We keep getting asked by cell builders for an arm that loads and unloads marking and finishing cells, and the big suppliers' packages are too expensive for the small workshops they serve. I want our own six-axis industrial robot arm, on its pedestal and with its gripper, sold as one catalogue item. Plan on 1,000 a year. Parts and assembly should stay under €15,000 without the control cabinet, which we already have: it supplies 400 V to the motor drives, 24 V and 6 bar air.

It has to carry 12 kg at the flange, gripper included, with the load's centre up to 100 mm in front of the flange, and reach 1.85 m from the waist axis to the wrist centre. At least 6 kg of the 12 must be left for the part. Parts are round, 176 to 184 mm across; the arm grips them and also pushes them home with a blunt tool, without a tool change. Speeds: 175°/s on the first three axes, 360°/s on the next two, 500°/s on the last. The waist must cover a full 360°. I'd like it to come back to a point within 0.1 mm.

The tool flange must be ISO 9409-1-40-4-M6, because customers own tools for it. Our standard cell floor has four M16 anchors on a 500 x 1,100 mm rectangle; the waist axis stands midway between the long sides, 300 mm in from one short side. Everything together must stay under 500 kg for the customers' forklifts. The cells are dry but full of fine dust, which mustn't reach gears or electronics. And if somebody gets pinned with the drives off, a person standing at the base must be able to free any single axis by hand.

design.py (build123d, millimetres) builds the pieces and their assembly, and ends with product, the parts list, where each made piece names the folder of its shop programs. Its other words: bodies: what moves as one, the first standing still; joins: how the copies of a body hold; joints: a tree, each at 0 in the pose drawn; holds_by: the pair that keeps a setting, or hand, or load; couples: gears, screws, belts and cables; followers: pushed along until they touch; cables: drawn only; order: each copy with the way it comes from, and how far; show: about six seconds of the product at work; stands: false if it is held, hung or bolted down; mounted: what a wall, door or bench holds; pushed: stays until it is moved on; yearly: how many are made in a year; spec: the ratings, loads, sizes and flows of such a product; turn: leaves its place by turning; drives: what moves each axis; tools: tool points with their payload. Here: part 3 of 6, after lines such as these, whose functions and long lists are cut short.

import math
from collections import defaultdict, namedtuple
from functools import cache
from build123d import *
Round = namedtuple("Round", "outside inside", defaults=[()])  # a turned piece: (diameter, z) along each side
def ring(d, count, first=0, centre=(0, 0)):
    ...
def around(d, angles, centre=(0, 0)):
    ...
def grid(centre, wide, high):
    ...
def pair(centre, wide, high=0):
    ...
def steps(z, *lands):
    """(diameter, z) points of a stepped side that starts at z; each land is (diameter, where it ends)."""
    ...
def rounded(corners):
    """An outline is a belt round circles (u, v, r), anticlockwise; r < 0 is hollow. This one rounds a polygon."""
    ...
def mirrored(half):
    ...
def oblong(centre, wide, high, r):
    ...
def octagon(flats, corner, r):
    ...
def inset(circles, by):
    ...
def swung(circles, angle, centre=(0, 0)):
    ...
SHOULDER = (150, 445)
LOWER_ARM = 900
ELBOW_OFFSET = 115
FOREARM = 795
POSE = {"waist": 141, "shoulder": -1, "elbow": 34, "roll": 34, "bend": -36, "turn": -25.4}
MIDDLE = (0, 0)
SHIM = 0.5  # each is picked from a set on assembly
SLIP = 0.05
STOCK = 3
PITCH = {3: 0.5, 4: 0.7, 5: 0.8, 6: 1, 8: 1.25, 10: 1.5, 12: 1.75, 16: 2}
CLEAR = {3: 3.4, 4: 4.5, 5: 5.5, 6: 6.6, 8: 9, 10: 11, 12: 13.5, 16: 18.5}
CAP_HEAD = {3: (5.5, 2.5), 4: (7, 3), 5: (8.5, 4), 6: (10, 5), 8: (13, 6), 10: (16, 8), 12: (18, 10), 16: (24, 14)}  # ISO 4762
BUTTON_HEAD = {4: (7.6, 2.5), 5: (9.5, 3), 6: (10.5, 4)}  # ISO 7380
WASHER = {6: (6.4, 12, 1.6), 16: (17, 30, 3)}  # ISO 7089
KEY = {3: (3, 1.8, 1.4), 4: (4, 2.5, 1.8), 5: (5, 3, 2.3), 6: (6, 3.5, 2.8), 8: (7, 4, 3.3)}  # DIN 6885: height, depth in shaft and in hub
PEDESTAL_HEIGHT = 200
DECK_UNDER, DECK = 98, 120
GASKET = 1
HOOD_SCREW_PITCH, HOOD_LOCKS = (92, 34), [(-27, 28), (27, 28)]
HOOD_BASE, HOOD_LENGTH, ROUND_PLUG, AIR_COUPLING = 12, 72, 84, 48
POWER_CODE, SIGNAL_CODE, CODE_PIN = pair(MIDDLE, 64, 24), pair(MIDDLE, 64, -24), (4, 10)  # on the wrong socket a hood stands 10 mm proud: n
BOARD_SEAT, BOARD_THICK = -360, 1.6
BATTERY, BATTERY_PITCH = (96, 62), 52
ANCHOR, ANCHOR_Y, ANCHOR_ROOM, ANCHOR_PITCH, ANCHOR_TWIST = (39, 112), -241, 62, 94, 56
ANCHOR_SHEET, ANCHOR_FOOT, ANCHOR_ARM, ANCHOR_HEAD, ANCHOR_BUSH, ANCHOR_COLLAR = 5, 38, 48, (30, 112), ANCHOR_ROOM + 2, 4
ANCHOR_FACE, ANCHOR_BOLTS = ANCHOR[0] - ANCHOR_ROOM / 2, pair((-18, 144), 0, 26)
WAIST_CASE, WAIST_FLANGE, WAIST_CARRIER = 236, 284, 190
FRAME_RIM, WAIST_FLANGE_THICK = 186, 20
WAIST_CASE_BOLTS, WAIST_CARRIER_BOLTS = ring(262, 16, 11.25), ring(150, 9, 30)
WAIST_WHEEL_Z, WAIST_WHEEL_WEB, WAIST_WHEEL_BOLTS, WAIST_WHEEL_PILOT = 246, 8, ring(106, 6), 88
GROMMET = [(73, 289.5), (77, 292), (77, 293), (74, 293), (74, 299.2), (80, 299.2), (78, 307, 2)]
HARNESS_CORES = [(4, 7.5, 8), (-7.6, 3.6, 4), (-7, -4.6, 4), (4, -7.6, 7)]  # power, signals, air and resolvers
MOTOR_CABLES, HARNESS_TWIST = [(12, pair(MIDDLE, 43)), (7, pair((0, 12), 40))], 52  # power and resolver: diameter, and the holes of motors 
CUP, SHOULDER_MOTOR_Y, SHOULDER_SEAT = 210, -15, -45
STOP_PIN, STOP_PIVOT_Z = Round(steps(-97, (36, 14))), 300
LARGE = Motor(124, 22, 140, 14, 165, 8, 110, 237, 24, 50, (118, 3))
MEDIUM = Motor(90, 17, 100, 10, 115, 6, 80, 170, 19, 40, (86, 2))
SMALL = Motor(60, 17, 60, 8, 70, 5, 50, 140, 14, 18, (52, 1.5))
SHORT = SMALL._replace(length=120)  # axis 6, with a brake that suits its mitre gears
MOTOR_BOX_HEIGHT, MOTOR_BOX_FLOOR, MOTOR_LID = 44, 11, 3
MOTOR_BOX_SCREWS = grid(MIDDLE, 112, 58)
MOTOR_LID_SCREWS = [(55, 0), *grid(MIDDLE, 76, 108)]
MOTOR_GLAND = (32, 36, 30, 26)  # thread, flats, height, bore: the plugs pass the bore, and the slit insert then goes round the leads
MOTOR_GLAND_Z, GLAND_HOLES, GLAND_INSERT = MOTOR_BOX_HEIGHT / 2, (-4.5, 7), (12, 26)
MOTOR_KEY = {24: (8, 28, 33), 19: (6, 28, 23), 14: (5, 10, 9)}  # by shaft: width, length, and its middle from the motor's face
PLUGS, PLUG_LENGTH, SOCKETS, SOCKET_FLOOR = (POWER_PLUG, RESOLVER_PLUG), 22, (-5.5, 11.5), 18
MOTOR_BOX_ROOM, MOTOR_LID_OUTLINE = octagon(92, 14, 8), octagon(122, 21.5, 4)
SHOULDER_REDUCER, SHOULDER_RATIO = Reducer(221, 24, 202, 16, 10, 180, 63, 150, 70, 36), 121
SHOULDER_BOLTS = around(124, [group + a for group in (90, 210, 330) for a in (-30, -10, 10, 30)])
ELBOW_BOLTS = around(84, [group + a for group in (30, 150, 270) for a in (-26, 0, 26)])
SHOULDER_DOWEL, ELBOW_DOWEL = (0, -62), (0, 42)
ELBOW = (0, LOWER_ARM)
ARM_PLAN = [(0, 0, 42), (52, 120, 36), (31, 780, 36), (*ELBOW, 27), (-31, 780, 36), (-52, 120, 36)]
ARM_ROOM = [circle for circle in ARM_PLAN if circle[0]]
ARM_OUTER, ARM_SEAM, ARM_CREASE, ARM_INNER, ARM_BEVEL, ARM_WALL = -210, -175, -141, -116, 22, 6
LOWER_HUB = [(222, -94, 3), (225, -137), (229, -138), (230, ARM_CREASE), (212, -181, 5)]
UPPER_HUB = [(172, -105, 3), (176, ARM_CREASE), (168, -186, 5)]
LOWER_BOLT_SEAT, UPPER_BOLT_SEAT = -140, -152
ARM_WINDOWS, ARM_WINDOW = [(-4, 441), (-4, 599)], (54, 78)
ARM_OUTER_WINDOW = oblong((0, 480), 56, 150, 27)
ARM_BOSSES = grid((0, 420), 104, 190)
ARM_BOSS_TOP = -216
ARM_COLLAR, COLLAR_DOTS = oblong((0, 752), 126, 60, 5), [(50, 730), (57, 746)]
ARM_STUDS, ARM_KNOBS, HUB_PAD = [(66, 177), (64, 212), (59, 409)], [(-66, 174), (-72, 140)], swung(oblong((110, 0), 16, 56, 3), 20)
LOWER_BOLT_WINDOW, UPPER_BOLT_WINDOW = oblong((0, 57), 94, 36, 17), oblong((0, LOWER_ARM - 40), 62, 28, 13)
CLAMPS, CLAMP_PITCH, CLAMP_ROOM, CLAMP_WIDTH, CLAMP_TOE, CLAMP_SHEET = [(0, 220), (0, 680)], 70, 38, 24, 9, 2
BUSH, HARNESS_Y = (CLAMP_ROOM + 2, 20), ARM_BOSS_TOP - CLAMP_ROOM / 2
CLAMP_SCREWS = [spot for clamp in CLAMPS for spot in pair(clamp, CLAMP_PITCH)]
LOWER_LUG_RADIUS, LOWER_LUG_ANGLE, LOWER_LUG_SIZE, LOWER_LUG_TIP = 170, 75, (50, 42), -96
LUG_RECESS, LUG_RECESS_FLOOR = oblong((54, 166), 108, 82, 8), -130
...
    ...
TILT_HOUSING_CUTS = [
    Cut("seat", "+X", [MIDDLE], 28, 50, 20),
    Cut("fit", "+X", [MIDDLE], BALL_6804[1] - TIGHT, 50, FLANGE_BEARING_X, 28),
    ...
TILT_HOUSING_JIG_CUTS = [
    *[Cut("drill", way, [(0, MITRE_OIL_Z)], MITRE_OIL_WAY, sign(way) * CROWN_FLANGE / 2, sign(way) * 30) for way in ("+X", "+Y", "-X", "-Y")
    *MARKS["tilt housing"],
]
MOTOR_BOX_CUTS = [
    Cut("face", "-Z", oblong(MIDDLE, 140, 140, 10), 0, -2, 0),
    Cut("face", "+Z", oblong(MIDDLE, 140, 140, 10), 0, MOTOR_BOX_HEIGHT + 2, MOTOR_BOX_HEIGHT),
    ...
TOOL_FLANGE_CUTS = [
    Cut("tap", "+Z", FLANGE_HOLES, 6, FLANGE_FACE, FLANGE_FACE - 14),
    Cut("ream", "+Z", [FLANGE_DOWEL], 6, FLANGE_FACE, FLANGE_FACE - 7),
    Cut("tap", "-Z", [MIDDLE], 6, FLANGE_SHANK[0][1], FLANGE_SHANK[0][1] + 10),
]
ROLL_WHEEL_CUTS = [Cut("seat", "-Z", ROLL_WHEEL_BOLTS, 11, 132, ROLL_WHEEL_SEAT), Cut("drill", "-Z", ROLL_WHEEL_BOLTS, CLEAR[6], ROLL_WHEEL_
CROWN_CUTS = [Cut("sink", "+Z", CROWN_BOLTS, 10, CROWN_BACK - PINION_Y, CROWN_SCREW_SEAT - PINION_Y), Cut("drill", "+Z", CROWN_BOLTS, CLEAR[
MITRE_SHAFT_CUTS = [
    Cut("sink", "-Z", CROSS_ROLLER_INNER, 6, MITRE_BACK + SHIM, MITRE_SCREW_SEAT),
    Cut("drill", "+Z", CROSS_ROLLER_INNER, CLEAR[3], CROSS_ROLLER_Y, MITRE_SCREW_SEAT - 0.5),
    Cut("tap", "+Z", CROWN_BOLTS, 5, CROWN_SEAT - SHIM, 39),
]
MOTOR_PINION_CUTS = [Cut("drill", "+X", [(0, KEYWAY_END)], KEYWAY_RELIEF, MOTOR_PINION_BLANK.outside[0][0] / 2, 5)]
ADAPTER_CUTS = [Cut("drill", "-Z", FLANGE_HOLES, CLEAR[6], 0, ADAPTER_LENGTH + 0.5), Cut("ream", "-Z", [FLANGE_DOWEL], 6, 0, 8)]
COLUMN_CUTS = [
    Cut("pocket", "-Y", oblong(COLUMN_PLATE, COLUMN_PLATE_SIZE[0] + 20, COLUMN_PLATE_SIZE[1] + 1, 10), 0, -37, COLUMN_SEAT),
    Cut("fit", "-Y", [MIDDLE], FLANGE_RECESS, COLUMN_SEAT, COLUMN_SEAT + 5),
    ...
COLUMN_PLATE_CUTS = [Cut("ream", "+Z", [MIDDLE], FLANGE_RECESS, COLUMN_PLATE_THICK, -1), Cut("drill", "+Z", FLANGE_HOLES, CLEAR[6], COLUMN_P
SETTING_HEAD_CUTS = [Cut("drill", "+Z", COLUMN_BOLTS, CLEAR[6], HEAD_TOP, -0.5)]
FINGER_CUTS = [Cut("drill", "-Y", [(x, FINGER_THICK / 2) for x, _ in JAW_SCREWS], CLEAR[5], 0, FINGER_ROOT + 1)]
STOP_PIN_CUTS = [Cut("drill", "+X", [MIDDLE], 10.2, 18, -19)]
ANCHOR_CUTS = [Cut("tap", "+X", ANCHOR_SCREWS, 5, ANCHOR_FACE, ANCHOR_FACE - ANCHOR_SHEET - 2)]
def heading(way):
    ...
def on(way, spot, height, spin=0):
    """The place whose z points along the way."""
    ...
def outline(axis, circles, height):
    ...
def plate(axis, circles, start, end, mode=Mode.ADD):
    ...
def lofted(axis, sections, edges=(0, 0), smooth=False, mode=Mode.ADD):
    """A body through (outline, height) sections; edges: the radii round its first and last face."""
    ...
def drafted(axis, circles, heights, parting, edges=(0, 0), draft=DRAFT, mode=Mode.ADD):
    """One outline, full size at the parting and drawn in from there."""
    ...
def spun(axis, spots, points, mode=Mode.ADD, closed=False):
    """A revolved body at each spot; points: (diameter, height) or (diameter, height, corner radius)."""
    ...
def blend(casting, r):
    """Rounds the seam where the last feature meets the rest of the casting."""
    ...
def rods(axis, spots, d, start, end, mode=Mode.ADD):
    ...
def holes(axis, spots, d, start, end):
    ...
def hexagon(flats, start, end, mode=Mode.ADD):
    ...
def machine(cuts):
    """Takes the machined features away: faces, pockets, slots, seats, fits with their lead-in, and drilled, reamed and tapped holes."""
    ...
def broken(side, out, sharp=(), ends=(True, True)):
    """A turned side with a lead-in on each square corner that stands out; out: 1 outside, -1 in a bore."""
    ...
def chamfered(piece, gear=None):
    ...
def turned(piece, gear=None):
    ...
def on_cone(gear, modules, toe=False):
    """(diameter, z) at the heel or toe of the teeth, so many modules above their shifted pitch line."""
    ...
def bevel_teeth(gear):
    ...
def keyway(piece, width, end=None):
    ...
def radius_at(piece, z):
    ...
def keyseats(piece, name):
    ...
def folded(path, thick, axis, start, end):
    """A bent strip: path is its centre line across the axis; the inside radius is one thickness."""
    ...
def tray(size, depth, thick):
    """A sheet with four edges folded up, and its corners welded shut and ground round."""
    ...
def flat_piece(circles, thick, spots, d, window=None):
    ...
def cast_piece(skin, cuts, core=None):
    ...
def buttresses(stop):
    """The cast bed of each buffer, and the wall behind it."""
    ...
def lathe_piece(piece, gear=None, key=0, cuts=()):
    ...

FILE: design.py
def cable_holes(start, end, twist=0):
    plate("Z", swung(HARNESS_CORES, twist), start, end, Mode.SUBTRACT)
    for *spot, d in swung([(*spot, d) for d, spots in MOTOR_CABLES for spot in spots], twist):
        holes("Z", [spot], d, start, end)


def make_harness_grommet():
    with BuildPart() as grommet:  # its slits are left out
        spun("Z", [MIDDLE], GROMMET)
        cable_holes(GROMMET[0][1], GROMMET[-1][1])
    return grommet.part


def make_stop_pin():
    return lathe_piece(STOP_PIN, cuts=STOP_PIN_CUTS)


@cache
def motor_box_skin():
    with BuildPart() as skin:
        drafted("Z", octagon(LARGE.flats, LARGE.corner, 5), (-2, MOTOR_BOX_HEIGHT + 2), -2)
        drafted("Z", MOTOR_BOX_ROOM, (MOTOR_BOX_HEIGHT + 2, -2), MOTOR_BOX_HEIGHT + 2, mode=Mode.SUBTRACT)
    return skin.part


def make_motor_box():
    return cast_piece(motor_box_skin(), MOTOR_BOX_CUTS)


def make_motor_box_gasket():
    return flat_piece(MOTOR_LID_OUTLINE, GASKET, MOTOR_BOX_SCREWS, CLEAR[5], MOTOR_BOX_ROOM)


def make_motor_lid():
    return flat_piece(MOTOR_LID_OUTLINE, MOTOR_LID, MOTOR_LID_SCREWS, CLEAR[4])


def make_motor_lid_gasket():
    return flat_piece(MOTOR_LID_OUTLINE, GASKET, MOTOR_LID_SCREWS, CLEAR[4], MOTOR_BOX_ROOM)


# ---- Lower arm
@cache
def lower_arm_skin():
    with BuildPart() as skin:
        spun("Y", [MIDDLE], [*LOWER_HUB, (192, -181, 4), (188, LOWER_BOLT_SEAT - 2, 8)])
        spun("Y", [ELBOW], [*UPPER_HUB, (148, -186, 4), (144, UPPER_BOLT_SEAT - 2, 8)])
        lofted("Y", [(inset(ARM_PLAN, by), y) for by, y in ((2.6, ARM_OUTER), (1.8, ARM_SEAM - 1), (0.8, ARM_SEAM), (0, ARM_CREASE), (ARM_BEVEL, ARM_INNER))], (8, 4))
        drafted("Y", LUG_RECESS, (ARM_INNER + 1, LUG_RECESS_FLOOR), ARM_INNER + 1, (0, 3), 0.1, Mode.SUBTRACT)
        drafted("Y", swung(oblong((LOWER_LUG_RADIUS, 0), *LOWER_LUG_SIZE, 6), LOWER_LUG_ANGLE), (ARM_CREASE, LOWER_LUG_TIP), ARM_CREASE, (0, 3))
        blend(skin, 2)
        drafted("Y", oblong((ARM_DAMPER_SEAT - 11, ARM_DAMPER[1]), 30, 64, 5), (ARM_OUTER + 6, ARM_CREASE), ARM_CREASE, (2, 0))
        drafted("Y", HUB_PAD, (ARM_SEAM, ARM_CREASE), ARM_CREASE, (1.5, 0))
        drafted("Y", ARM_COLLAR, (ARM_CREASE, ARM_INNER - 3), ARM_CREASE, (0, 2))
        spun("Y", around(2 * UPPER_LUG_RADIUS, UPPER_LUG_ANGLES, ELBOW), [(UPPER_LUG_D + 7, ARM_INNER - 6), (UPPER_LUG_D, ARM_INNER + 2, 6), (UPPER_LUG_D - 1, UPPER_LUG_TIP, 2)])
        spun("Y", ARM_KNOBS, [(26, ARM_CREASE), (22, ARM_INNER + 1, 4)])
        spun("Y", ARM_STUDS, [(16, ARM_BOSS_TOP - 4, 4), (20, ARM_OUTER + 6)])
        spun("Y", ARM_BOSSES + CLAMP_SCREWS + CLAMPS, [(22, ARM_BOSS_TOP - 2), (26, ARM_OUTER + 6)])
        blend(skin, 3)
        spun("Y", [MIDDLE], [(72, -128, 6), (82, -112), (144, -112), (146, -107), (179, -107), (181, -93)], Mode.SUBTRACT)
        spun("Y", [ELBOW], [(40, -138, 5), (48, -127), (100, -127), (102, -123), (127, -123), (129, -104)], Mode.SUBTRACT)
        for window, floor, centre, d in ((LOWER_BOLT_WINDOW, LOWER_BOLT_SEAT, MIDDLE, 58), (UPPER_BOLT_WINDOW, UPPER_BOLT_SEAT, ELBOW, 30)):
            spun("Y", [centre], [(d, ARM_OUTER - 1), (d - 4, floor - 3, 5)], Mode.SUBTRACT)
            drafted("Y", window, (ARM_OUTER - 1, floor - 3), ARM_OUTER - 1, mode=Mode.SUBTRACT)
    return skin.part


@cache
def lower_arm_core():
    with BuildPart() as core:
        lofted("Y", [(inset(ARM_ROOM, ARM_WALL + 3.5), ARM_OUTER + ARM_WALL), (inset(ARM_ROOM, ARM_WALL), ARM_CREASE - 3), (inset(ARM_ROOM, ARM_BEVEL + 4), ARM_INNER - ARM_WALL)], (4, 4))
        spun("Y", ARM_BOSSES + CLAMP_SCREWS, [(24, ARM_OUTER), (20, ARM_BOSS_TOP + 26, 4)], Mode.SUBTRACT)
        spun("X", [ARM_DAMPER], [(26, ARM_DAMPER_SEAT), (20, ARM_DAMPER_SEAT - 21, 4)], Mode.SUBTRACT)
        plate("Y", inset(LUG_RECESS, -ARM_WALL), ARM_INNER, LUG_RECESS_FLOOR - 2 * ARM_WALL, Mode.SUBTRACT)
        for spot in ARM_WINDOWS:
            drafted("Y", oblong(spot, *ARM_WINDOW, 20), (ARM_INNER - 12, ARM_INNER + 25), ARM_INNER - 12)
        drafted("Y", ARM_OUTER_WINDOW, (ARM_OUTER + 12, ARM_OUTER - 25), ARM_OUTER + 12)
    return core.part


def make_lower_arm():
    return cast_piece(lower_arm_skin(), LOWER_ARM_JIG_CUTS + LOWER_ARM_CUTS, lower_arm_core())


def make_harness_bush():
    with BuildPart() as bush:  # its slit is left out
        rods("Z", [MIDDLE], BUSH[0], 0, BUSH[1])
        plate("Z", HARNESS_CORES, 0, BUSH[1], Mode.SUBTRACT)
    return bush.part


def hat_clamp(room, pitch, screw):
    side, foot, crown = (room + CLAMP_SHEET) / 2, pitch / 2 + CLAMP_TOE, room + CLAMP_SHEET / 2
    with BuildPart() as clamp:
        folded([(-foot, CLAMP_SHEET / 2), (-side, CLAMP_SHEET / 2), (-side, crown), (side, crown), (side, CLAMP_SHEET / 2), (foot, CLAMP_SHEET / 2)], CLAMP_SHEET, "Y", -CLAMP_WIDTH / 2, CLAMP_WIDTH / 2)
        holes("Z", pair(MIDDLE, pitch), CLEAR[screw], 0, CLAMP_SHEET)
    return clamp.part


def make_harness_clamp():
    return hat_clamp(CLAMP_ROOM, CLAMP_PITCH, 6)


def make_anchor_clamp():
    return hat_clamp(ANCHOR_ROOM, ANCHOR_PITCH, 5)


def make_anchor_bush():
    """Square, so that it can't turn, and larger than its clamp, which squeezes it onto the cables; its collars pass their pull to the clamp's legs."""
    with BuildPart() as bush:  # its slits are left out
        plate("Z", oblong(MIDDLE, ANCHOR_BUSH, ANCHOR_BUSH, 5), -ANCHOR_COLLAR, CLAMP_WIDTH + ANCHOR_COLLAR)
        for z in (-ANCHOR_COLLAR, CLAMP_WIDTH):
            plate("Z", oblong(MIDDLE, ANCHOR_BUSH - 14, ANCHOR_BUSH + 2 * ANCHOR_COLLAR, 3), z, z + ANCHOR_COLLAR)
        cable_holes(-ANCHOR_COLLAR, CLAMP_WIDTH + ANCHOR_COLLAR, ANCHOR_TWIST)
    return bush.part


def make_anchor_bracket():
    web, foot, top = ANCHOR_FACE - ANCHOR_SHEET / 2, BOARD_SEAT + ANCHOR_SHEET / 2, ANCHOR[1] + ANCHOR_HEAD[1] / 2
    with BuildPart() as bracket:
        folded([(ANCHOR_FACE - ANCHOR_FOOT, foot), (web, foot), (web, ANCHOR_Y)], ANCHOR_SHEET, "Z", top - ANCHOR_ARM, top)
        plate("X", oblong((ANCHOR_Y, ANCHOR[1]), *ANCHOR_HEAD, 5), ANCHOR_FACE - ANCHOR_SHEET, ANCHOR_FACE)
        holes("Y", ANCHOR_BOLTS, CLEAR[6], BOARD_SEAT, BOARD_SEAT + ANCHOR_SHEET)
        machine(ANCHOR_CUTS)
    return bracket.part


# ---- Arm housing
@cache
def arm_housing_skin():
    with BuildPart() as skin:
        plate("X", GEAR_CASE, MOTOR_WALL - 13, CASE_JOINT + 6)
        plate("X", mirrored([(96, 64, 10), *CASE_TOP]), CASE_REAR - 6, MOTOR_WALL - 13)
        buttresses(ELBOW_STOP)
        plate("Z", CASE_PLAN, 0, 300, Mode.INTERSECT)
        drafted("Y", BELLY, (BELLY_RIGHT, 0, BELLY_LEFT), 0, (6, 16))
        drafted("Y", inset(HOOD_MOUTH, -16), (-14, 0, HOOD_SEAT + STOCK), 0, (8, 0))
        drafted("Y", ENTRY_PAD, (-74, 0, 32), 0, (4, 4))
        spun("Y", VALVE_BOLTS, [(28, 90), (23, VALVE_SEAT + 2)])
        blend(skin, 4)
        spun("Y", [DRAIN_PLUG], [(32, ELBOW_STOP.seat - 2), (34, -70)])
    return skin.part

@cache
def arm_housing_core():
    with BuildPart() as gear_room:
        lofted("X", [(inset(GEAR_CASE, 8), MOTOR_WALL), (inset(GEAR_CASE, 8), CASE_JOINT + 30)], (4, 0))
        rods("X", CASE_SCREWS, 21, MOTOR_WALL, CASE_JOINT + 6, Mode.SUBTRACT)
        rods("X", CASE_DOWELS, 15, MOTOR_WALL, CASE_JOINT + 6, Mode.SUBTRACT)
        for axis in ("roll", "bend"):
            plate("X", oblong(WRIST_MOTORS[axis], 76, 76, 12), MOTOR_WALL, MOTOR_FACE[axis] + MOTOR_PAD_THICK, Mode.SUBTRACT)
        holes("X", [IDLER], 32, MOTOR_WALL, IDLER_WALL)
    with BuildPart() as motor_room:
        plate("X", inset(REAR_CUP, 3), CASE_REAR - 30, MOTOR_FACE["bend"] - STOCK)
        y, z = WRIST_MOTORS["turn"]
        plate("X", oblong((y + 10, z - 10), 80, 80, 5), MOTOR_FACE["turn"] - STOCK, MOTOR_WALL, Mode.SUBTRACT)
        plate("X", oblong(WRIST_MOTORS["roll"], 64, 64, 7), CASE_REAR, MOTOR_FACE["roll"] - STOCK)
    with BuildPart() as core:
        add([gear_room.part, motor_room.part])
        holes("Y", buffer_screws(ELBOW_STOP), 18, ELBOW_STOP.seat, ELBOW_STOP.seat + 16)
        plate("Y", inset(HOOD_MOUTH, 2), ELBOW_MOTOR_Y + STOCK, HOOD_SEAT + 30)
        plate("Y", BELLY_ROOM, -68, 70)
        plate("Y", CABLE_ROOM, 0, 68)
        plate("X", oblong((BELLY_SCREW[0] + 2, BELLY_SCREW[1]), 40, 36, 18), BELLY_SCREW_SEAT - 18, CASE_JOINT, Mode.SUBTRACT)
        lofted("Z", CABLE_DUCT)
        drafted("Y", KEEL_POCKET, (2, -70), 2, (0, 3))
        for pocket in SADDLE_POCKETS:
            plate("Y", *pocket)
        spun("Y", [MIDDLE], [(116, -112), (120, BELLY_RIGHT), (120, -66), (140, -56, 5), (140, -23, 5), (74, -23), (74, 2)])
    return core.part


def make_arm_housing():
    return cast_piece(arm_housing_skin(), ARM_HOUSING_CUTS + ARM_HOUSING_JIG_CUTS, arm_housing_core())


def flange_root(cover, axis, height):
    """Rounds the corner between a moulded cover's wall and the top of its flange by half the wall."""
    top = next(face for face in cover.faces().filter_by(GeomType.PLANE) if abs(face.center().dot(heading(axis)) - height) < 1e-4)
    fillet(top.inner_wires()[0].edges(), COVER_WALL / 2)


def make_elbow_hood():
    with BuildPart() as hood:
        lofted("Y", [(HOOD_MOUTH, HOOD_SEAT), (HOOD_CROWN, HOOD_END)], (0, 5))
        plate("Y", HOOD_FLANGE, HOOD_SEAT, HOOD_SEAT + COVER_WALL)
        flange_root(hood, "Y", HOOD_SEAT + COVER_WALL)
        lofted("Y", [(inset(HOOD_MOUTH, COVER_WALL), HOOD_SEAT), (inset(HOOD_CROWN, COVER_WALL - 0.4), HOOD_END - COVER_WALL)], (0, 2), mode=Mode.SUBTRACT)
        holes("Y", HOOD_SCREWS, CLEAR[5], HOOD_SEAT, HOOD_SEAT + COVER_WALL)
    return hood.part


def make_rear_cover():
    with BuildPart() as cover:
        drafted("X", REAR_CUP, (CASE_REAR, REAR_COVER_END), CASE_REAR, (0, 9))
        plate("X", MOTOR_CASE, CASE_REAR, CASE_REAR - COVER_WALL)
        flange_root(cover, "X", CASE_REAR - COVER_WALL)
        drafted("X", inset(REAR_CUP, COVER_WALL), (CASE_REAR, REAR_COVER_END + COVER_WALL), CASE_REAR, (0, 6), mode=Mode.SUBTRACT)
        holes("X", REAR_COVER_SCREWS, CLEAR[5], CASE_REAR - COVER_WALL, CASE_REAR)
    return cover.part


def make_hood_gasket():
    return flat_piece(HOOD_FLANGE, GASKET, HOOD_SCREWS, CLEAR[5], inset(HOOD_MOUTH, 2))


def make_rear_gasket():
    return flat_piece(MOTOR_CASE, GASKET, REAR_COVER_SCREWS, CLEAR[5], inset(REAR_CUP, COVER_WALL))


def make_case_gasket():
    with BuildPart() as gasket:
        plate("Z", GEAR_CASE, 0, PAPER)
        plate("Z", inset(GEAR_CASE, 8), 0, PAPER, Mode.SUBTRACT)
        rods("Z", CASE_SCREWS, 21, 0, PAPER)
        rods("Z", CASE_DOWELS, 15, 0, PAPER)
        holes("Z", CASE_SCREWS, CLEAR[8], 0, PAPER)
        holes("Z", CASE_DOWELS, CLEAR[6], 0, PAPER)
    return gasket.part


@cache
def tube_housing_skin():
    with BuildPart() as skin:
        drafted("X", GEAR_CASE, (CASE_JOINT - STOCK, NOSE_PLATE), CASE_JOINT - STOCK, (0, 14))
        spun("X", [ROLL_AXIS], NOSE)
        blend(skin, 6)
    return skin.part


@cache
def tube_housing_core():
    with BuildPart() as core:
        spun("X", [ROLL_AXIS], [(98, 120), (102, CASE_JOINT - STOCK), (102, 196, 4), (132, 208, 8), (132, 248, 8), (102, 258, 4), (102, NOSE_END + STOCK), (98, 330)])
        drafted("X", NOSE_POCKET, (120, CASE_JOINT - STOCK, NOSE_PLATE - 12), CASE_JOINT - STOCK, (0, 5))
    return core.part


def make_tube_housing():
    return cast_piece(tube_housing_skin(), ROLL_SEATS + TUBE_HOUSING_CUTS + MARKS["tube housing"], tube_housing_core())


def make_service_bracket():
    with BuildPart() as bracket:
        folded([(BRACKET_SHEET / 2, SERVICE_BRACKET[2]), (BRACKET_SHEET / 2, BRACKET_SHEET / 2), (SERVICE_BRACKET[0], BRACKET_SHEET / 2)], BRACKET_SHEET, "Y", -SERVICE_BRACKET[1] / 2, SERVICE_BRACKET[1] / 2)
        holes("Z", SERVICE_HOLES, CLEAR[6], 0, BRACKET_SHEET)
        for spot, d in SERVICE_OUTLETS:
            holes("X", [spot], d + 0.5, 0, BRACKET_SHEET)
    return bracket.part


# ---- Forearm
@cache
def forearm_tube_skin():
    with BuildPart() as skin:
        spun("X", [MIDDLE], [(0, CASE_JOINT - 4), (86, CASE_JOINT - STOCK), (86, 281), (91, 282), (91, 296), *TUBE_SKIN])
        flange = rounded(WRIST_FLANGE)
        lofted("X", [(mirrored([(half, -high, r), (half + 2, 0, 200), (half, high, r)]), x) for x, half, high, r in TUBE_FLARE])
        blend(skin, 6)
        lofted("X", [(flange, TUBE_FLANGE + 12), (flange, TUBE_END + 5)], (2, 0))
        drafted("Z", oblong(MIDDLE, 2 * TUBE_END + 8, 200, 10), (-80, 0, 80), 0, mode=Mode.INTERSECT)
    return skin.part


@cache
def forearm_tube_core():
    with BuildPart() as core:
        spun("X", [MIDDLE], TUBE_ROOM)
    return core.part


def make_forearm_tube():
    outside, inside = chamfered(TUBE_TURNED)
    with BuildPart() as tube:
        add(forearm_tube_skin())
        add(forearm_tube_core(), mode=Mode.SUBTRACT)
        spun("X", [MIDDLE], [(0, CASE_JOINT), *outside[:-2], (*TUBE_TURNED.outside[-1], TUBE_FILLET), (2 * NOSE_D, outside[-1][1]), (2 * NOSE_D, 100), (0, 100)], Mode.SUBTRACT, closed=True)
        spun("X", [MIDDLE], inside, Mode.SUBTRACT)
        machine(TUBE_CUTS + MARKS["forearm tube"])
    return tube.part


def make_seal_sleeve():
    return lathe_piece(SEAL_SLEEVE)


def make_bearing_spacer():
    return lathe_piece(BEARING_SPACER)


def make_motor_pinion():
    with BuildPart() as pinion:
        turned(MOTOR_PINION_BLANK, MOTOR_PINION)
        machine(MOTOR_PINION_CUTS)
        keyway(MOTOR_PINION_BLANK, MOTOR_KEY[SMALL.shaft][0], KEYWAY_END)
    return pinion.part


def make_idler_shaft():
    return lathe_piece(IDLER_SHAFT, IDLER_PINION, cuts=keyseats(IDLER_SHAFT, "idler"))


def make_idler_wheel():
    return lathe_piece(IDLER_WHEEL_BLANK, IDLER_WHEEL, key=4)


def make_roll_wheel():
    return lathe_piece(ROLL_WHEEL_BLANK, ROLL_WHEEL, cuts=ROLL_WHEEL_CUTS)


def make_bend_wheel():
    return lathe_piece(BEND_WHEEL_BLANK, SHAFT_WHEEL, key=3)


def make_turn_wheel():
    return lathe_piece(TURN_WHEEL_BLANK, SHAFT_WHEEL, key=3)


def make_shaft_spacer():
    return lathe_piece(SHAFT_SPACER)


def make_outer_shaft():
    return lathe_piece(OUTER_SHAFT, cuts=keyseats(OUTER_SHAFT, "outer"))


def make_inner_shaft():
    return lathe_piece(INNER_SHAFT, cuts=keyseats(INNER_SHAFT, "inner"))


def make_outer_gear():
    return lathe_piece(OUTER_GEAR_BLANK, SHAFT_GEAR, key=3)


def make_inner_gear():
    return lathe_piece(INNER_GEAR_BLANK, SHAFT_GEAR, key=3)


# ---- Wrist
def make_wrist_gasket():
    return flat_piece(rounded(WRIST_FLANGE), PAPER, WRIST_SCREWS + JOINT_DOWELS, CLEAR[8], WRIST_GEAR_ROOM)


@cache
def wrist_fork_skin():
    with BuildPart() as seat:
        lofted("Y", [(inset(WRIST_COVER, 8), 24), (inset(WRIST_COVER, 0.5), 44), (inset(WRIST_COVER, 0.5), FORK_FACE + 6)])
        drafted("Z", oblong(MIDDLE, 220, 2 * FORK_FACE + 8, 10), (-80, 0, 80), 0, mode=Mode.INTERSECT)
    with BuildPart() as skin:
        lofted("X", [(rounded([(near, -high, r), (near + 2, 0, 200), (near, high, r), (-far, high, 20), (-far - 2, 0, 200), (-far, -high, 20)]), x) for x, far, near, high, r in WRIST_BODY])
        spun("Y", [MIDDLE], WRIST_HEAD)
        add(seat.part)
        drafted("Z", oblong((WRIST_PAD[0], WRIST_PAD_TOP - 6), 17, 17, 3), (-22, 0, 22), 0, (2, 2))
        drafted("Z", oblong(MIDDLE, 8 - 2 * WRIST_JOINT, 200, 10), (-80, 0, 80), 0, mode=Mode.INTERSECT)
        lofted("Y", [(oblong((-70, 0), 100, 12, 5), -55), (oblong((-68, 0), 88, 5, 2), -71)])
    return skin.part


@cache
def wrist_fork_core():
    with BuildPart() as core:
        spun("Y", [MIDDLE], WRIST_ROOM)
        plate("Y", FORK_THROAT, -FORK_GAP / 2, FORK_GAP / 2)
        plate("X", inset(WRIST_GEAR_ROOM, 2.5), WRIST_JOINT - 35, WRIST_WALL - 2.5)
        plate("X", oblong(MIDDLE, 26, 38, 8), WRIST_WALL - 5, -68)
    return core.part


def make_wrist_fork():
    return cast_piece(wrist_fork_skin(), WRIST_FORK_CUTS + WRIST_FORK_JIG_CUTS, wrist_fork_core())


@cache
def wrist_cover_skin():
    with BuildPart() as skin:
        drafted("Y", WRIST_COVER, (FORK_FACE - 2, WRIST_COVER_EDGE), FORK_FACE - 2, (0, 2))
        spun("Y", [MIDDLE], [(136, WRIST_COVER_EDGE - 1), (62, WRIST_COVER_CROWN, 60), (12, WRIST_COVER_CROWN), (8, WRIST_COVER_CROWN - 1)])
    return skin.part


def make_wrist_cover():
    return cast_piece(wrist_cover_skin(), WRIST_COVER_CUTS)


def make_bearing_retainer():
    with BuildPart() as retainer:
        plate("Z", inset(WRIST_GEAR_ROOM, 2), 0, RETAINER_THICK)
        holes("Z", PINIONS, 29, 0, RETAINER_THICK)
        holes("Z", OIL_WAYS, OIL_WAY + 2, 0, RETAINER_THICK)
        holes("Z", RETAINER_SCREWS, CLEAR[5], 0, RETAINER_THICK)
    return retainer.part


BEVEL_PINION_BLANK = Round([on_cone(BEVEL_PINION, 1, True), on_cone(BEVEL_PINION, 1), (22, on_cone(BEVEL_PINION, 1)[1] + 0.4), *PINION_SHANK[1:]])
CROWN_BLANK = Round(
    [on_cone(CROWN, 1, True), on_cone(CROWN, 1), (on_cone(CROWN, 1)[0], CROWN_BACK - PINION_Y)],
    steps(on_cone(CROWN, 1, True)[1], (76, CROWN_SEAT - PINION_Y), (CROWN_PILOT, CROWN_BACK - PINION_Y)),
)
MITRE_BLANK = Round(
    [on_cone(MITRE, 1, True), on_cone(MITRE, 1), on_cone(MITRE, -2), (MITRE_HUB, on_cone(MITRE, -2)[1]), (MITRE_HUB, MITRE_BACK)],
    [(on_cone(MITRE, 1, True)[0] - 0.8, on_cone(MITRE, 1, True)[1]), (MITRE_DISH, MITRE_FRONT), *steps(MITRE_FRONT, (MITRE_BORE, MITRE_BACK))],
)


def bevel_piece(blank, gear, key=0, cuts=()):
    with BuildPart() as part:
        turned(blank)
        bevel_teeth(gear)
        if key:
            keyway(blank, key)
        machine(cuts)
    return part.part


def make_bevel_pinion():
    return bevel_piece(BEVEL_PINION_BLANK, BEVEL_PINION, cuts=keyseats(BEVEL_PINION_BLANK, "pinion"))


def make_pinion_spacer():
    return lathe_piece(PINION_SPACER)


def make_crown_wheel():
    return bevel_piece(CROWN_BLANK, CROWN, cuts=CROWN_CUTS)


def make_crown_shim():
    with BuildPart() as shim:
        rods("Z", [MIDDLE], CROWN_FLANGE, 0, SHIM)
        holes("Z", [MIDDLE], CROWN_PILOT + 1, 0, SHIM)
        holes("Z", CROWN_BOLTS, CLEAR[5], 0, SHIM)
    return shim.part


def make_mitre_gear():
    return bevel_piece(MITRE_BLANK, MITRE, key=5)


def make_wrist_wheel():
    return lathe_piece(WRIST_WHEEL_BLANK, WRIST_WHEEL, key=4)


def make_mitre_shaft():
    return lathe_piece(MITRE_SHAFT, cuts=MITRE_SHAFT_CUTS + keyseats(MITRE_SHAFT, "mitre"))


def make_tilt_housing():
    return lathe_piece(TILT_HOUSING, cuts=TILT_HOUSING_CUTS + TILT_HOUSING_JIG_CUTS)


def make_tool_flange():
    return lathe_piece(TOOL_FLANGE, cuts=TOOL_FLANGE_CUTS + keyseats(TOOL_FLANGE, "flange") + MARKS["tool flange"])


def make_clamp_washer():
    return lathe_piece(CLAMP_WASHER)


def make_tool_adapter():
    return lathe_piece(ADAPTER, cuts=ADAPTER_CUTS)


def make_conduit_holder():
    with BuildPart() as holder:
        plate("Z", HOLDER_OUTLINE, 0, HOLDER_THICK)
        holes("Z", [*FLANGE_HOLES, FLANGE_DOWEL], CLEAR[6], 0, HOLDER_THICK)
        holes("Z", [MIDDLE, HOLDER_EYE], 25.5, 0, HOLDER_THICK)
    return holder.part


# ---- Gripper
def make_gripper_column():
    return lathe_piece(COLUMN, cuts=COLUMN_CUTS)


def make_column_plate():
    with BuildPart() as carrier:
        plate("Z", oblong(COLUMN_PLATE, *COLUMN_PLATE_SIZE, 3), 0, COLUMN_PLATE_THICK)
        machine(COLUMN_PLATE_CUTS)
    return carrier.part


def make_setting_head():
    return lathe_piece(SETTING_HEAD, cuts=SETTING_HEAD_CUTS)


def make_finger():
    with BuildPart() as finger:
        plate("Z", FINGER, 0, FINGER_THICK)
        machine(FINGER_CUTS)
    return finger.part


# ---- Valve box
VALVE_BOX_BOLTS = [(x - VALVE_BOX[0], VALVE_BOX[1] - z) for x, z in VALVE_BOLTS]
VALVE_BOX_SCREWS = VALVE_PILLARS + pair(VALVES, VALVES_PITCH)


def make_valve_plate():
    with BuildPart() as carrier:
        plate("Z", VALVE_PLATE_OUTLINE, 0, VALVE_PLATE)
        holes("Z", VALVE_BOX_BOLTS, CLEAR[8], 0, VALVE_PLATE)
        holes("Z", VALVE_BOX_SCREWS, 5, 0, VALVE_PLATE)
    return carrier.part


def make_valve_box():
    with BuildPart() as box:
        tray(VALVE_BOX_SIZE, VALVE_BOX_DEPTH, VALVE_SHEET)
        holes("Z", VALVE_BOX_BOLTS, CLEAR[8], 0, VALVE_SHEET)
        holes("Z", VALVE_BOX_SCREWS, CLEAR[5], 0, VALVE_SHEET)
        holes("X", [CONDUIT_OUTLET], 25.5, 0, VALVE_BOX_SIZE[0])
        holes("Y", VALVE_GLANDS, 16.5, 0, VALVE_BOX_SIZE[1])
        holes("X", [EXHAUST_OUTLET], 16.5, -VALVE_BOX_SIZE[0], 0)
    return box.part


def make_valve_lid():
    with BuildPart() as lid:
        tray(VALVE_LID_SIZE, VALVE_LID_DEPTH, VALVE_SHEET)
        holes("Z", VALVE_PILLARS, CLEAR[5], 0, VALVE_SHEET)
    return lid.part


def make_lid_seal():
    """A strip of sponge rubber under the lid: the box's rim squeezes it from 8 mm to this height, where the pillars stop the lid."""
    outside, high = oblong(MIDDLE, *VALVE_BOX_SIZE, 3 * VALVE_SHEET), VALVE_PILLAR + VALVE_SHEET - VALVE_BOX_DEPTH
    with BuildPart() as seal:
        lofted("Z", [(outside, 0), (outside, high)], (0, VALVE_SHEET))
        plate("Z", oblong(MIDDLE, VALVE_BOX_SIZE[0] - 2 * LID_SEAL, VALVE_BOX_SIZE[1] - 2 * LID_SEAL, 3), 0, high, Mode.SUBTRACT)
    return seal.part


def make_conduit_bung():
    with BuildPart() as bung:  # its slits are left out
        rods("Z", [MIDDLE], 19, *CONDUIT_BUNG)
        holes("Z", pair(MIDDLE, CONDUIT_HOSES), 6, *CONDUIT_BUNG)
        holes("Z", [(0, -6)], 3, *CONDUIT_BUNG)
    return bung.part


# ---- Bought parts
def shank(d, length):
    return [(0.8 * d, -length), (d, 0.1 * d - length), (d, 0)]


def make_cap_screw(d, length):
    head, socket = CAP_HEAD[d]
    with BuildPart() as screw:
        spun("Z", [MIDDLE], [*shank(d, length), (head, 0), (head, 0.9 * d), (head - 0.2 * d, d)])
        hexagon(socket, 0.45 * d, d, Mode.SUBTRACT)
    return screw.part


def make_button_screw(d, length):
    head, socket = BUTTON_HEAD[d]
    with BuildPart() as screw:
        spun("Z", [MIDDLE], [*shank(d, length), (head, 0), (head, 0.08 * d), (0.8 * head, 0.38 * d, d / 2), (0.45 * head, 0.55 * d)])
        hexagon(socket, 0.15 * d, d, Mode.SUBTRACT)
    return screw.part


def make_countersunk_screw(d, length):
    with BuildPart() as screw:
        spun("Z", [MIDDLE], [*shank(d, length)[:2], (d, -0.62 * d), (2.24 * d, 0)])
        hexagon(BUTTON_HEAD[d][1], -0.4 * d, 0, Mode.SUBTRACT)
    return screw.part


def make_thumb_screw():
    with BuildPart() as screw:
        spun("Z", [MIDDLE], [*shank(4, 10), (8, 0), (8, 6), (16, 6), (16, 9.5, 0.5)])
    return screw.part


def make_ring(bore, outside, width):
    with BuildPart() as washer:
        with BuildSketch():
            Circle(outside / 2)
            Circle(bore / 2, mode=Mode.SUBTRACT)
        extrude(amount=width)
    return washer.part


def make_wave_washer():
    """Drawn 0.1 into the shim and the ring that it presses on."""
    bore, outside, thick, high = WAVE_WASHER
    rims = [Edge.make_spline([(*spot, (high + 0.2 - thick) * math.cos(math.radians(15 * k)) ** 2 - 0.1) for k, spot in enumerate(ring(d, 36))], periodic=True) for d in (bore, outside)]
    with BuildPart() as washer:
        extrude(Face.make_surface_from_curves(*rims), thick, dir=(0, 0, 1))
    return washer.part


def make_dowel(d, length):
    return lathe_piece(Round(steps(0, (d, length))))


def make_key(width, length):
    with BuildPart() as key:
        with BuildSketch():
            SlotOverall(length, width)
        extrude(amount=KEY[width][0])
        chamfer(key.faces().sort_by(Axis.Z)[0].edges() + key.faces().sort_by(Axis.Z)[-1].edges(), 0.2)
    return key.part


def make_inner_ring(bore, outside, width):
    return make_ring(bore, bore + 0.32 * (outside - bore), width)


def make_outer_ring(bore, outside, width):
    """With its balls, cage and shields, which stand back from the faces."""
    balls, lip = bore + 0.32 * (outside - bore) + 0.1, outside - 0.3 * (outside - bore)
    with BuildPart() as race:
        spun("Z", [MIDDLE], [*steps(0, (lip, 0.3), (balls, width - 0.3), (lip, width)), (outside, width), (outside, 0)], closed=True)
    return race.part


def make_floating_ring(sizes, side):
    """The rings of a bearing, with the ball row that holds the outer one where it floats; side: -1 inner, 1 outer."""
    bore, outside, width = sizes
    plain = make_outer_ring(*sizes) if side > 0 else make_inner_ring(*sizes)
    with BuildPart() as race:
        add(plain)
        with Locations((0, 0, width / 2)):
            Torus((bore + outside) / 4, (outside - bore) / 8 + SLIP * (side < 0), mode=Mode.ADD if side > 0 else Mode.SUBTRACT)
    return race.part


def roller_track(side):
    """The face of a crossed roller bearing's ring toward the rollers, which are drawn as a ridge on the inner ring."""
    (circle, deep), wide = CROSS_ROLLER_TRACK, CROSS_ROLLER[2]
    d = circle + 0.1 * side
    return [(d, 0), (d, wide / 2 - deep), (d + 2 * deep, wide / 2), (d, wide / 2 + deep), (d, wide)]


def make_cross_roller_inner():
    bore, _, wide = CROSS_ROLLER
    with BuildPart() as race:
        spun("Z", [MIDDLE], [*roller_track(-1), (bore, wide), (bore, 0)], closed=True)
        holes("Z", CROSS_ROLLER_INNER, 3, 0, wide)
    return race.part


def make_cross_roller_outer():
    _, outside, wide = CROSS_ROLLER
    with BuildPart() as race:
        spun("Z", [MIDDLE], [*roller_track(1), (outside, wide), (outside, 0)], closed=True)
        spun("Z", CROSS_ROLLER_OUTER, steps(0, (6.5, CROSS_ROLLER_SINK), (CLEAR[3], wide)), Mode.SUBTRACT)
    return race.part


def make_needle_bearing(bore, outside, width):
    return make_ring(bore + SLIP, outside, width)


def make_shaft_seal(bore, outside, width):
    section = [(0.9, 0), (1, 0.1), (1, 0.9), (0.9, 1), (0.72, 1), (0.72, 0.3), (0.35, 0.3), (0.35, 0.9), (0.2, 0.9), (0, 0.7), (0.2, 0.3), (0.2, 0)]
    with BuildPart() as seal:
        spun("Z", [MIDDLE], [(bore + a * (outside - bore), b * width) for a, b in section], closed=True)
    return seal.part


def make_o_ring(bore, cord):
    with BuildPart() as o_ring:
        Torus((bore + cord) / 2, cord / 2)
    return o_ring.part


def ring_groove(bore, cord, face, way=1):
    spun("Z", [MIDDLE], [(bore, face), (bore + 2.6 * cord, face), (bore + 2.6 * cord, face + way * 0.8 * cord), (bore, face + way * 0.8 * cord)], Mode.SUBTRACT, closed=True)


def make_locknut():
    with BuildPart() as nut:
        turned(Round(steps(0, LOCKNUT[1:]), steps(0, LOCKNUT[::2])))
        with PolarLocations(LOCKNUT[1] / 2, 4):
            Box(7, 8, 2 * LOCKNUT[2], mode=Mode.SUBTRACT)
    return nut.part


def make_oil_plug():
    with BuildPart() as plug:
        spun("Z", [MIDDLE], [*shank(10, 8), (14, 0), (14, 3, 0.5)])
        hexagon(5, -2, 3, Mode.SUBTRACT)
    return plug.part


def make_drain_plug():
    with BuildPart() as plug:
        spun("Z", [MIDDLE], shank(16, 10))
        hexagon(8, -5, 0, Mode.SUBTRACT)
    return plug.part


def make_magnetic_plug():
    with BuildPart() as plug:
        spun("Z", [MIDDLE], [*shank(20, 14), (25, 0), (25, 4, 1)])
        hexagon(10, -3.5, 4, Mode.SUBTRACT)
    return plug.part


def make_relief_valve():
    with BuildPart() as valve:
        spun("Z", [MIDDLE], [*shank(10, 8), (10, 12, 2)])
        hexagon(13, 0, 6)
    return valve.part


def make_blind_plug():
    with BuildPart() as plug:
        spun("Z", [MIDDLE], [*shank(12, 10), (26, 0), (25, 4, 2)])
    return plug.part


def make_end_cap():
    return lathe_piece(Round(steps(0, (BALL_6002[1], 5)), steps(0, (BALL_6002[1] - 5, 3))))

def make_washer(d):
    return make_ring(*WASHER[d])


def socket_height(motor):
    return motor.length + (GASKET + MOTOR_GLAND_Z if motor is LARGE else 9.5)


def motor_stack(motor):
    """Where front bearing, stator, rear bearing, brake and resolver begin and end along a motor."""
    return [(round(a * motor.length), round(b * motor.length)) for a, b in ((0.03, 0.1), (0.14, 0.58), (0.61, 0.67), (0.69, 0.82), (0.84, 0.92))]


def make_motor_case(motor):
    front, stator, rear, brake, resolver = motor_stack(motor)
    room, half = motor.flats - 10, motor.flats / 2
    with BuildPart() as case:
        plate("Z", octagon(motor.flange, 0.07 * motor.flange, 2), 0, motor.thick)
        plate("Z", octagon(motor.flats, motor.corner, 3), motor.thick, motor.length)
        spun("Z", [MIDDLE], [(motor.spigot - 1, -2.5), (motor.spigot - SLIP, -2), (motor.spigot - SLIP, 0)])
        plate("Z", oblong((13, 0), 18, 36, 2), motor.length, socket_height(motor) + 9.5)
        lands = [(motor.shaft + 8, front[0]), (2 * motor.shaft + 8, front[1]), (room, stator[1] + 2), (2 * motor.shaft + 8, brake[0]), (room, resolver[1])]
        spun("Z", [MIDDLE], steps(-3, *lands), Mode.SUBTRACT)
        holes("Z", ring(motor.circle, 4, 45), CLEAR[motor.bolt], 0, motor.thick)
        ring_groove(*motor.seal, 0)
        for plug, y in zip(PLUGS, SOCKETS):
            for room, start, length in ((0.1, 0, 20), (0.6, 2.9, 2.2)):
                add(on("-X", (y, socket_height(motor)), SOCKET_FLOOR) * Solid.extrude(outline("Z", inset(plug, -room), start), (0, 0, length)), mode=Mode.SUBTRACT)
        if motor is LARGE:
            holes("Z", MOTOR_BOX_SCREWS, 5, motor.length - 10, motor.length)
            with Locations((0, 0, 113)), PolarLocations(half, 2, angular_range=180), GridLocations(1, 5.2, 1, 15):
                Box(4, 2.4, 192, mode=Mode.SUBTRACT)
    return case.part


def make_motor_stator(motor):
    (start, end), room = motor_stack(motor)[1], motor.flats - 10
    head = round(room / 8)
    with BuildPart() as stator:
        spun("Z", [MIDDLE], steps(start, (0.9 * room, start + head), (room, end - head), (0.9 * room, end)))
        spun("Z", [MIDDLE], steps(start, (0.64 * room, start + head), (0.58 * room, end - head), (0.64 * room, end)), Mode.SUBTRACT)
    return stator.part


def make_motor_rotor(motor):
    front, stator, rear, brake, resolver = motor_stack(motor)
    room, disc = motor.flats - 10, brake[0] + 6
    head, journal = round(room / 8), motor.shaft + 6
    width, length, middle = MOTOR_KEY[motor.shaft]
    lands = [(motor.shaft, -3) if motor in (SMALL, SHORT) else (motor.shaft - SLIP / 2, -5 if motor is LARGE else -4), (journal, stator[0] + head), (0.58 * room - 1.5, stator[1] - head), (journal, disc), (0.7 * room, disc + 3), (journal, resolver[1] - 1)]
    with BuildPart() as rotor:
        spun("Z", [MIDDLE], broken(steps(-motor.reach, *lands), 1))
        plate("X", oblong((0, -middle), width - SLIP, length, (width - SLIP) / 2), 5, motor.shaft / 2 + KEY[width][0] - KEY[width][1])
        if motor is LARGE:
            holes("Z", [MIDDLE], 8, -motor.reach, 20 - motor.reach)
    return rotor.part


def make_motor_bearing(motor):
    start, end = motor_stack(motor)[2]
    return make_ring(motor.shaft + 6 + SLIP, 2 * motor.shaft + 8, end - start)


def make_motor_brake(motor):
    (start, end), room = motor_stack(motor)[3], motor.flats - 10
    with BuildPart() as brake:
        rods("Z", [MIDDLE], 0.9 * room, start, end)
        spun("Z", [MIDDLE], steps(start, (motor.shaft + 8, start + 5.9), (0.75 * room, start + 9.1), (motor.shaft + 8, end)), Mode.SUBTRACT)
    return brake.part


def make_motor_resolver(motor):
    start, end = motor_stack(motor)[4]
    with BuildPart() as resolver:
        rods("Z", [MIDDLE], motor.shaft + 28, start, end)
        holes("Z", [MIDDLE], motor.shaft + 7, start, end)
    return resolver.part


def make_motor_plug(section):
    with BuildPart() as plug:
        plate("Z", section, 0, PLUG_LENGTH)
        lofted("Z", [(inset(section, 0.1), 3), (inset(section, -0.5), 5)])
    return plug.part


def make_reducer_case(reducer):
    with BuildPart() as case:
        turned(Round(steps(-6, (reducer.body - SLIP, 0), (reducer.flange, reducer.thick), (reducer.body, reducer.high)), steps(-6, (reducer.carrier + 0.1, 8), (reducer.carrier + 12.1, 34), (reducer.carrier + 0.1, reducer.high))))
        holes("Z", ring(reducer.circle, reducer.bolts), CLEAR[reducer.bolt], 0, reducer.thick)
        ring_groove(reducer.body + 2, 2, 0)
    return case.part


def make_reducer_carrier(reducer):
    spots, d, dowel, pin, deep = (SHOULDER_BOLTS, 12, SHOULDER_DOWEL, 10, 12) if reducer is SHOULDER_REDUCER else (ELBOW_BOLTS, 10, ELBOW_DOWEL, 8, 10)
    with BuildPart() as carrier:
        turned(Round(steps(-3, (reducer.carrier, 8.05), (reducer.carrier + 12, 33.95), (reducer.carrier - SLIP, reducer.face)), steps(-3, (reducer.input + 0.1, reducer.face - 22), (reducer.input + 8.1, reducer.face - 10))))
        holes("Z", spots, d, reducer.face - 18, reducer.face)
        holes("Z", [dowel], pin, reducer.face - deep, reducer.face)
    return carrier.part


def make_reducer_input(reducer):
    motor, face = (LARGE, SHOULDER_SEAT - SHOULDER_MOTOR_Y) if reducer is SHOULDER_REDUCER else (MEDIUM, ELBOW_SEAT - ELBOW_MOTOR_Y)
    width = MOTOR_KEY[motor.shaft][0]
    with BuildPart() as shaft:
        turned(Round(steps(face + 6, (reducer.input, reducer.face - 21.9), (reducer.input + 8, reducer.face - 10.1)), steps(face + 6, (motor.shaft, face + motor.reach + 1))))
        add(Solid.make_box(motor.shaft / 2 + KEY[width][2], width, motor.reach, Plane((0, -width / 2, face))), mode=Mode.SUBTRACT)
    return shaft.part


def make_waist_reducer_case():
    under = FRAME_RIM - WAIST_FLANGE_THICK
    with BuildPart() as case:
        turned(Round(steps(128, (WAIST_CASE, under), (WAIST_FLANGE, FRAME_RIM), (WAIST_CASE - SLIP, 196)), steps(128, (WAIST_CARRIER + 0.1, 140), (WAIST_CARRIER + 20.1, 184), (WAIST_CARRIER + 0.1, 196))))
        holes("Z", WAIST_CASE_BOLTS, CLEAR[10], under, FRAME_RIM)
        ring_groove(WAIST_CASE + 4, 3, FRAME_RIM, -1)
    return case.part


def make_waist_reducer_carrier():
    with BuildPart() as carrier:
        turned(Round(steps(DECK, (WAIST_CARRIER - SLIP, 140.05), (WAIST_CARRIER + 20, 183.95), (WAIST_CARRIER, 200)), steps(DECK, (76, 178), (104.1, 192), (92.1, 200))))
        holes("Z", WAIST_CARRIER_BOLTS, 12, DECK, DECK + 22)
        ring_groove(*LARGE.seal, DECK)
    return carrier.part


def make_waist_reducer_input():
    with BuildPart() as sleeve:
        turned(Round(steps(178.1, (104, 191.9), (92, WAIST_WHEEL_Z - 10), (120, WAIST_WHEEL_Z), (WAIST_WHEEL_PILOT - SLIP, WAIST_WHEEL_Z + 6)), steps(178.1, (76, WAIST_WHEEL_Z + 6))))
        holes("Z", WAIST_WHEEL_BOLTS, 6, WAIST_WHEEL_Z - 10, WAIST_WHEEL_Z)
    return sleeve.part


def make_panel_socket(code):
    with BuildPart() as socket:
        plate("Z", oblong(MIDDLE, 102, 46, 5), 0, 5)
        plate("Z", oblong(MIDDLE, 76, 36, 5), 5, 24)
        plate("Z", oblong(MIDDLE, 72, 32, 5), -22, 0)
        for x, y in HOOD_LOCKS:
            plate("Z", [(x, y, 6), (x, y - 9, 6)], 0, HOOD_BASE)
        holes("Z", grid(MIDDLE, *HOOD_SCREW_PITCH), CLEAR[4], 0, 5)
        holes("Z", HOOD_LOCKS, 5, 2, HOOD_BASE)
        holes("Z", code, CODE_PIN[0] + 0.2, 23 - CODE_PIN[1], 24)
    return socket.part


def make_connector_hood(code):
    with BuildPart() as hood:
        lofted("Z", [(oblong(MIDDLE, 100, 46, 6), 0), (oblong(MIDDLE, 98, 45, 6), 14)], (0, 2))
        lofted("Z", [(oblong(MIDDLE, 84, 44, 4), 10), (oblong(MIDDLE, 79, 42, 4), HOOD_LENGTH)], (0, 2))
        for x, y in HOOD_LOCKS:
            plate("Z", [(x, y, 6), (x, y - 7, 6)], 0, 8)
        plate("Z", oblong((0, 23), 16, 7, 1), 1, 12)
        hexagon(32, HOOD_LENGTH, HOOD_LENGTH + 7)
        spun("Z", [MIDDLE], [(28, HOOD_LENGTH), (28, HOOD_LENGTH + 28, 2)])
        hexagon(30, HOOD_LENGTH + 12, HOOD_LENGTH + 22)
        plate("Z", oblong(MIDDLE, 76.2, 36.2, 5.1), 0, 14, Mode.SUBTRACT)
        spun("Z", code, broken(steps(24 - HOOD_BASE - CODE_PIN[1], (CODE_PIN[0], 15)), 1))
        holes("Z", HOOD_LOCKS, CLEAR[5], 0, 8)
    return hood.part


def make_bulkhead(thread, flats, reach, bore=0):
    """A threaded panel fitting: cable gland, round socket or air coupling."""
    with BuildPart() as fitting:
        spun("Z", [MIDDLE], [(thread - 1.5, -10), (thread, -9), (thread, reach, 2)])
        hexagon(flats, 0, 5)
        if bore:
            hexagon(flats - 1, 9, reach - 5)
            holes("Z", [MIDDLE], bore, -10, reach)
    return fitting.part


def make_gland_insert():
    with BuildPart() as insert:  # its slits are left out
        rods("Z", [MIDDLE], MOTOR_GLAND[3], *GLAND_INSERT)
        for (d, _), side in zip(MOTOR_CABLES, GLAND_HOLES):
            holes("Z", [(side, 0)], d, *GLAND_INSERT)
    return insert.part


def make_panel_nut(thread, flats):
    with BuildPart() as nut:
        hexagon(flats, 0, 3.5)
        holes("Z", [MIDDLE], thread, 0, 3.5)
    return nut.part


def make_round_plug():
    with BuildPart() as plug:
        spun("Z", [MIDDLE], [(27, 0), (27, 16), (23, 17), (23, 21), (26, 22), (26, 56, 20), (13, ROUND_PLUG)])
        holes("Z", [MIDDLE], 20, 0, 10)
    return plug.part


def make_conduit_fitting():
    with BuildPart() as fitting:
        spun("Z", [MIDDLE], [(25, -10), (25, 0), (40, 0), (40, 42, 4)])
        spun("Z", [MIDDLE], steps(-10, (19, 20), (CONDUIT_D + 0.5, 42)), Mode.SUBTRACT)
    return fitting.part


def make_battery():
    with BuildPart() as battery:
        plate("Z", oblong(MIDDLE, BATTERY_PITCH + 9, 14, 4), 0, 2)
        lofted("Z", [(oblong(MIDDLE, 42, 32, 8), 0), (oblong(MIDDLE, 42, 32, 8), 54)], (0, 2))
        holes("Z", pair(MIDDLE, BATTERY_PITCH), CLEAR[3], 0, 2)
    return battery.part


def make_harness_splitter():
    with BuildPart() as splitter:
        plate("Z", [(24, 0, 2), (0, SPLITTER_PITCH / 2, 7), (-24, 0, 2), (0, -SPLITTER_PITCH / 2, 7)], 0, 3)
        spun("Z", [MIDDLE], [(HARNESS_ENTRY_D - 2, -20), (HARNESS_ENTRY_D - 0.2, -19), (HARNESS_ENTRY_D - 0.2, 0), (50, 0), (48, 14, 3)])
        holes("Z", pair(MIDDLE, 0, SPLITTER_PITCH), CLEAR[5], 0, 3)
    return splitter.part


def make_valve_terminal():
    with BuildPart() as terminal:
        plate("Z", oblong(MIDDLE, VALVES_PITCH + 14, 70, 3), 0, 8)
        plate("Z", oblong(MIDDLE, VALVES_PITCH - 14, 70, 3), 8, 30)
        with Locations((0, 0, 42)), GridLocations(22, 1, 4, 1):
            Box(20, 84, 24)
        holes("Z", pair(MIDDLE, VALVES_PITCH), CLEAR[5], 0, 8)
    return terminal.part


def make_pillar():
    with BuildPart() as pillar:
        hexagon(8, 0, VALVE_PILLAR)
        spun("Z", [MIDDLE], shank(5, 7))
        holes("Z", [MIDDLE], 5, VALVE_PILLAR - 12, VALVE_PILLAR)
    return pillar.part


def jaw_block(length, play, mode=Mode.ADD, angles=(0,)):
    for wide, low, high in ((22, 26, 34), (FINGER_THICK, 30, JAW_TOP)):
        box = Solid.make_box(length, wide + 2 * play, high - low + 2 * play, Plane((JAW_RADIUS - length / 2, -wide / 2 - play, low - play)))
        add([Rot(0, 0, angle) * box for angle in angles], mode=mode)


def make_gripper_body():
    with BuildPart() as body:
        turned(Round(steps(0, (GRIPPER_D, GRIPPER_SEAM), (GRIPPER_D - 1.4, GRIPPER_SEAM + 1), (GRIPPER_D, GRIPPER_HEIGHT)), steps(0, (COLUMN_PILOT, 4))))
        spun("Z", [MIDDLE], steps(10, (JAW_PINION + 6.1, 26), (12.1, GRIPPER_HEIGHT)), Mode.SUBTRACT)
        jaw_block(24 + JAW_STROKE, SLIP, Mode.SUBTRACT, JAW_ANGLES)
        spun("Z", COLUMN_BOLTS, steps(0, (CLEAR[6], GRIPPER_SCREW_SEAT), (11, GRIPPER_HEIGHT)), Mode.SUBTRACT)
        rods("X", pair((0, 14), 20), 11, -GRIPPER_D / 2 - 10, -GRIPPER_D / 2 + 4)
    return body.part


def make_gripper_sensor():
    with BuildPart() as sensor:
        lofted("Z", [(oblong(SENSOR, *SENSOR_SIZE[:2], 2), z) for z in (0, -SENSOR_SIZE[2])], (0, 1))
    return sensor.part


def make_cable_tie():
    (wide, thick), r = TIE_SIZE, radius_at(COLUMN, TIE_Z)
    loop = [(0, 0, r), (6, 0, COIL_RADIUS - 4)]
    with BuildPart() as tie:
        plate("Z", inset(loop, -thick), 0, wide)
        plate("Z", oblong((0, r + 3), 8, 5, 1), -1, wide + 1)
        plate("Z", loop, 0, wide, Mode.SUBTRACT)
    return tie.part


def make_gripper_pinion():
    return lathe_piece(Round(steps(10.05, (JAW_PINION + 6, 25.95), (12, GRIPPER_HEIGHT))))


def make_gripper_jaw():
    with BuildPart() as jaw:
        jaw_block(24, 0)
        holes("Z", JAW_SCREWS, 5, JAW_TOP - 13, JAW_TOP)
    return jaw.part


# ---- The links' frames, in the pose as drawn
BASE = Pos(0, 0, PEDESTAL_HEIGHT)
FRAME = BASE * Rot(0, 0, 90 + POSE["waist"])
LOWER = FRAME * Pos(SHOULDER[0], 0, SHOULDER[1]) * Rot(0, POSE["shoulder"], 0)
UPPER = LOWER * Pos(0, 0, LOWER_ARM) * Rot(0, POSE["elbow"], 0)
TUBE = UPPER * Pos(0, 0, ELBOW_OFFSET) * Rot(POSE["roll"], 0, 0)
WRIST = TUBE * Pos(FOREARM, 0, 0)
TILT = WRIST * Rot(0, POSE["bend"], 0)
TOOL = TILT * on("+X", MIDDLE, 0, POSE["turn"])
VALVE = UPPER * on("+Y", VALVE_BOX, VALVE_SEAT + VALVE_PLATE)

# ---- Parts list
WHITE, BLACK, STEEL, DARK = "#e6e7e4 paint", "#161618 paint", "bright steel", "blackened steel"
IRON, ALLOY, GEAR_STEEL, SHAFT_STEEL = "ductile iron", "aluminium A356", "case-hardening steel 16MnCr5", "alloy steel 42CrMo4"
MADE = [
    ("mild steel S235", BLACK, ["Pedestal top", "Pedestal side", "Pedestal end", "Pedestal foot"]),
    (IRON, WHITE, ["Base", "Frame", "Lower arm"]),
    (ALLOY, WHITE, ["Motor box", "Arm housing", "Tube housing", "Forearm tube", "Wrist fork", "Wrist cover"]),
    (ALLOY, BLACK, ["Connector cover"]),
    ("aluminium 5052-H32", WHITE, ["Motor lid"]),
    ("aluminium 5052-H32", BLACK, ["Column plate"]),
    ("aluminium 5052-H32", "aluminium", ["Valve plate", "Conduit holder"]),
    ("steel DC01", "#d5d6d6 paint", ["Valve box", "Valve lid"]),
    ("steel DC01", "#565a64 paint", ["Guard plate"]),
    ("steel DC01", BLACK, ["Blanking plate"]),
    ("steel DC01", "zinc steel", ["Base cover", "Harness clamp", "Anchor clamp", "Service bracket", "Bearing retainer"]),
    ("PC-ABS V0", "#e0e1de plastic", ["Elbow hood", "Rear cover"]),
    ("rubber NBR", "black rubber", ["Damper", "Shoulder buffer", "Elbow buffer", "Harness grommet", "Harness bush", "Anchor bush", "Conduit bung"]),
    ("rubber NBR", "black rubber", ["Base gasket", "Connector gasket", "Guard gasket", "Motor box gasket", "Motor lid gasket", "Hood gasket", "Rear gasket", "Lid seal"]),
    ("card", "#3c4038 plastic", ["Case gasket", "Wrist gasket"]),  # oil-proof aramid fibre jointing, hard enough for a loaded flange
    (GEAR_STEEL, STEEL, ["Motor pinion", "Idler shaft", "Idler wheel", "Roll wheel", "Bend wheel", "Turn wheel"]),
    (GEAR_STEEL, STEEL, ["Outer gear", "Inner gear", "Wrist wheel", "Bevel pinion", "Crown wheel", "Mitre gear", "Seal sleeve", "Shaft spacer"]),
    (SHAFT_STEEL, STEEL, ["Waist wheel", "Waist pinion", "Outer shaft", "Mitre shaft", "Tool flange", "Tilt housing"]),
    ("steel DC01", STEEL, ["Crown shim"]),
    ("hardened shaft steel", STEEL, ["Inner shaft"]),
    ("steel C45", STEEL, ["Cable tube", "Guide sleeve", "Stop pin", "Pinion spacer", "Clamp washer"]),
    ("aluminium 6061-T6", "aluminium", ["Tool adapter", "Bearing spacer"]),
    ("aluminium 6061-T6", "#5a5a58 paint", ["Gripper column", "Setting head"]),
    ("mild steel S235", DARK, ["Finger"]),
    ("mild steel S235", "zinc steel", ["Anchor bracket"]),
    ("FR4", "green plastic", ["Brake board", "Measurement board"]),
]
pieces = {name: {"folder": name.lower().replace(" ", "_"), "material": material, "finish": finish} for material, finish, names in MADE for name in names}
places, bodies, joins = defaultdict(list), defaultdict(list, base=[]), []


def thread(d, start, end, spots=(MIDDLE,), male=False, pitch=None):
    return [{"male": male, "d": d, "pitch": pitch or PITCH[d], "from": [*spot, start], "to": [*spot, end]} for spot in spots]
